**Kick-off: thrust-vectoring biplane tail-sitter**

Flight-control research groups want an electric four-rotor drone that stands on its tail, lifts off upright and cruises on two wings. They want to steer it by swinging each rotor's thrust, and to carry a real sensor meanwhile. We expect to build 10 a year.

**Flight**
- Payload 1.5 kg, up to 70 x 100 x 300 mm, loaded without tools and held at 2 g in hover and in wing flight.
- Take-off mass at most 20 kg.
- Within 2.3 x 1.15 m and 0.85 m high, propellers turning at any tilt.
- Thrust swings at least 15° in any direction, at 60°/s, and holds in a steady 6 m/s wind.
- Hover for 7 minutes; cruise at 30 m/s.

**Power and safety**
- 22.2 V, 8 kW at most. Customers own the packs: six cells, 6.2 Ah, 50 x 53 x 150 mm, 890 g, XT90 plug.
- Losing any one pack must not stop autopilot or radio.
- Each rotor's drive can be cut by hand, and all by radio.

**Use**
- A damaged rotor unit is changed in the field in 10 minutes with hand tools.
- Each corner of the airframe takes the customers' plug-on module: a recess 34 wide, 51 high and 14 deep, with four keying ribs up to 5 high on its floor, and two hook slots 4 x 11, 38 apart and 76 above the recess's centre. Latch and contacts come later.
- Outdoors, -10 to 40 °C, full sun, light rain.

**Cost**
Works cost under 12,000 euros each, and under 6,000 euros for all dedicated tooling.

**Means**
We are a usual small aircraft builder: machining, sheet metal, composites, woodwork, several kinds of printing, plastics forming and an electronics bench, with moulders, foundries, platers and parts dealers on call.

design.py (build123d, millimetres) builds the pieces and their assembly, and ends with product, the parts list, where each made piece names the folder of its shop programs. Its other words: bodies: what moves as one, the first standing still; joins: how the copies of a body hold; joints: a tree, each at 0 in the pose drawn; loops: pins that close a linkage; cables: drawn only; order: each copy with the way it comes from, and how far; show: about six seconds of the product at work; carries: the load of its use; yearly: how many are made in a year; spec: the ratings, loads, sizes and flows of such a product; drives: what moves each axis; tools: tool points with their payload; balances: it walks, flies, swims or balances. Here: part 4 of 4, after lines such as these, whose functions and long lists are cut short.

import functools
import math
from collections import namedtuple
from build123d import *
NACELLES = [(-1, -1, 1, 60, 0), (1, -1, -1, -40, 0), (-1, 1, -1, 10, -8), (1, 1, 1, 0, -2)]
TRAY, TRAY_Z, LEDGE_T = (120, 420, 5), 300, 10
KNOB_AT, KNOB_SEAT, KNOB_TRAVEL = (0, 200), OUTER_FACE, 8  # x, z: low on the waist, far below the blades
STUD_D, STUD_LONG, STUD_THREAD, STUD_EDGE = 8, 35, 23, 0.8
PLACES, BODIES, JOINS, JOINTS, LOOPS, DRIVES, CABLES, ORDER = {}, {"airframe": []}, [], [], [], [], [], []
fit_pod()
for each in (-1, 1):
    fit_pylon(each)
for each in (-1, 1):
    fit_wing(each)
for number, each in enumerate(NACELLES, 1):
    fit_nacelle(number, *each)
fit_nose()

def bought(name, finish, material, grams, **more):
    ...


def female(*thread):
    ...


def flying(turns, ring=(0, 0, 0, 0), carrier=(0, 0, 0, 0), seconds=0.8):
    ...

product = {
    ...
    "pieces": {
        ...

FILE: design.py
        "Propeller nut": {"bought": "ISO4032 M8"},
        "Propeller nut left": bought("hexagon nut M8, left-hand thread", "zinc steel", "steel", 5, threads=[female(STUD_D, 1.25, 0, 6.8) | {"left": True}]),
        "Dowel": {"bought": "ISO2338 3x10"},
        "Skin pin 10": {"bought": "ISO2338 2x10"},
        "Skin pin 16": {"bought": "ISO2338 2x16"},
        "Skin pin 18": {"bought": "ISO2338 2x18"},
        "Skin pin 20": {"bought": "ISO2338 2x20"},
        "Skin pin 22": {"bought": "ISO2338 2x22"},
    },
    "bodies": BODIES,
    "joins": JOINS,
    "joints": JOINTS,
    "loops": LOOPS,
    "drives": DRIVES,
    "tools": [{"on": "Payload tray-1", "at": [0, 0, TRAY_Z + 60], "payload_kg": 1.5}],
    # The strapped payload at 2 g: in the hover it stands on the tray, and in wing flight it hangs from it
    "carries": [{"on": ["Payload tray-1"], "newtons": 30}, {"on": ["Payload tray-1"], "newtons": 30, "way": [1, 0, 0]}],
    "balances": True,
    # A rotor gives 82 N at 7500 rpm, where its controller stops at 87 A. With the payload it hovers on 44 N a rotor at 5500 rpm, for about 8 minutes
    # The wings stall near 25 m/s. At 8000 rpm a rotor still gives 36 N at 31 m/s and 23 N at 36 m/s, against about 8 and 10 N of drag
    # Supply rails
    #   Each nacelle, 22.2 V, 35 A in the hover and 87 A at most, as set in the controller: flight pack, XT90 plug, 100 A fuse, bullet plugs, master switch, speed controller, on thin-wall 10 AWG. Pushing the knob in cuts that nacelle's drives.
    #   Each nacelle, 8.2 V, 5 A: the nacelle board's converter, fed from the controller's input terminals behind the switch, through a 5 A fuse at the tap.
    #   Avionics, 22.2 V, 0.4 A: from all four flight packs, each through a 1 A fuse on its nacelle board, the wing's harness and a diode on the hub board. Any one of them keeps the avionics running.
    #   Autopilot, 5 V, 2 A: the hub board's converter, fused.
    #   Radio, 22.2 V, 0.2 A: the avionics rail, through its own fuse and a pylon. Its 5 V output feeds the satellite receiver and the airspeed sensor.
    # Drives and sensors
    #   Motor: its speed controller, by three thin-wall 12 AWG phase leads with bullet plugs. It is sensorless, and is braked by the controller.
    #   Ring servo and carrier servo, each with its own potentiometer and driver: three-core leads to the nacelle board.
    #   Speed controller: throttle and current telemetry, by a three-core lead to the nacelle board.
    #   Nacelle board: three commands, telemetry, the avionics feed and ground, by the wing plug and the wing's harness to the hub board, which measures each pack's voltage on its feed.
    #   Autopilot: one loom to the hub board. Radio, satellite receiver and airspeed sensor: CAN, through the other pylon. On the radio's kill command the autopilot stops all four controllers.
    #   Radio: a coaxial lead to its dipole, in the nylon fairing's tail, clear of spars and skins. Airspeed sensor: tubes to the ports in that fairing's nose and side.
    "cables": CABLES,
    "order": ORDER,
    "show": [
        {"move": {f"knob {n}": KNOB_TRAVEL for n in range(1, len(NACELLES) + 1)}, "seconds": 0.5},
        flying(1),
        flying(3, ring=(18,) * 4),
        flying(5, ring=(-18,) * 4),
        flying(7, carrier=(18,) * 4),
        flying(9, carrier=(-18,) * 4),
        flying(11, ring=(16, 16, -16, -16), carrier=(6, -6, 6, -6)),
        flying(13),
    ],
    "spec": {"grams": 15500, "volts": 22.2, "watts": 8000},
}
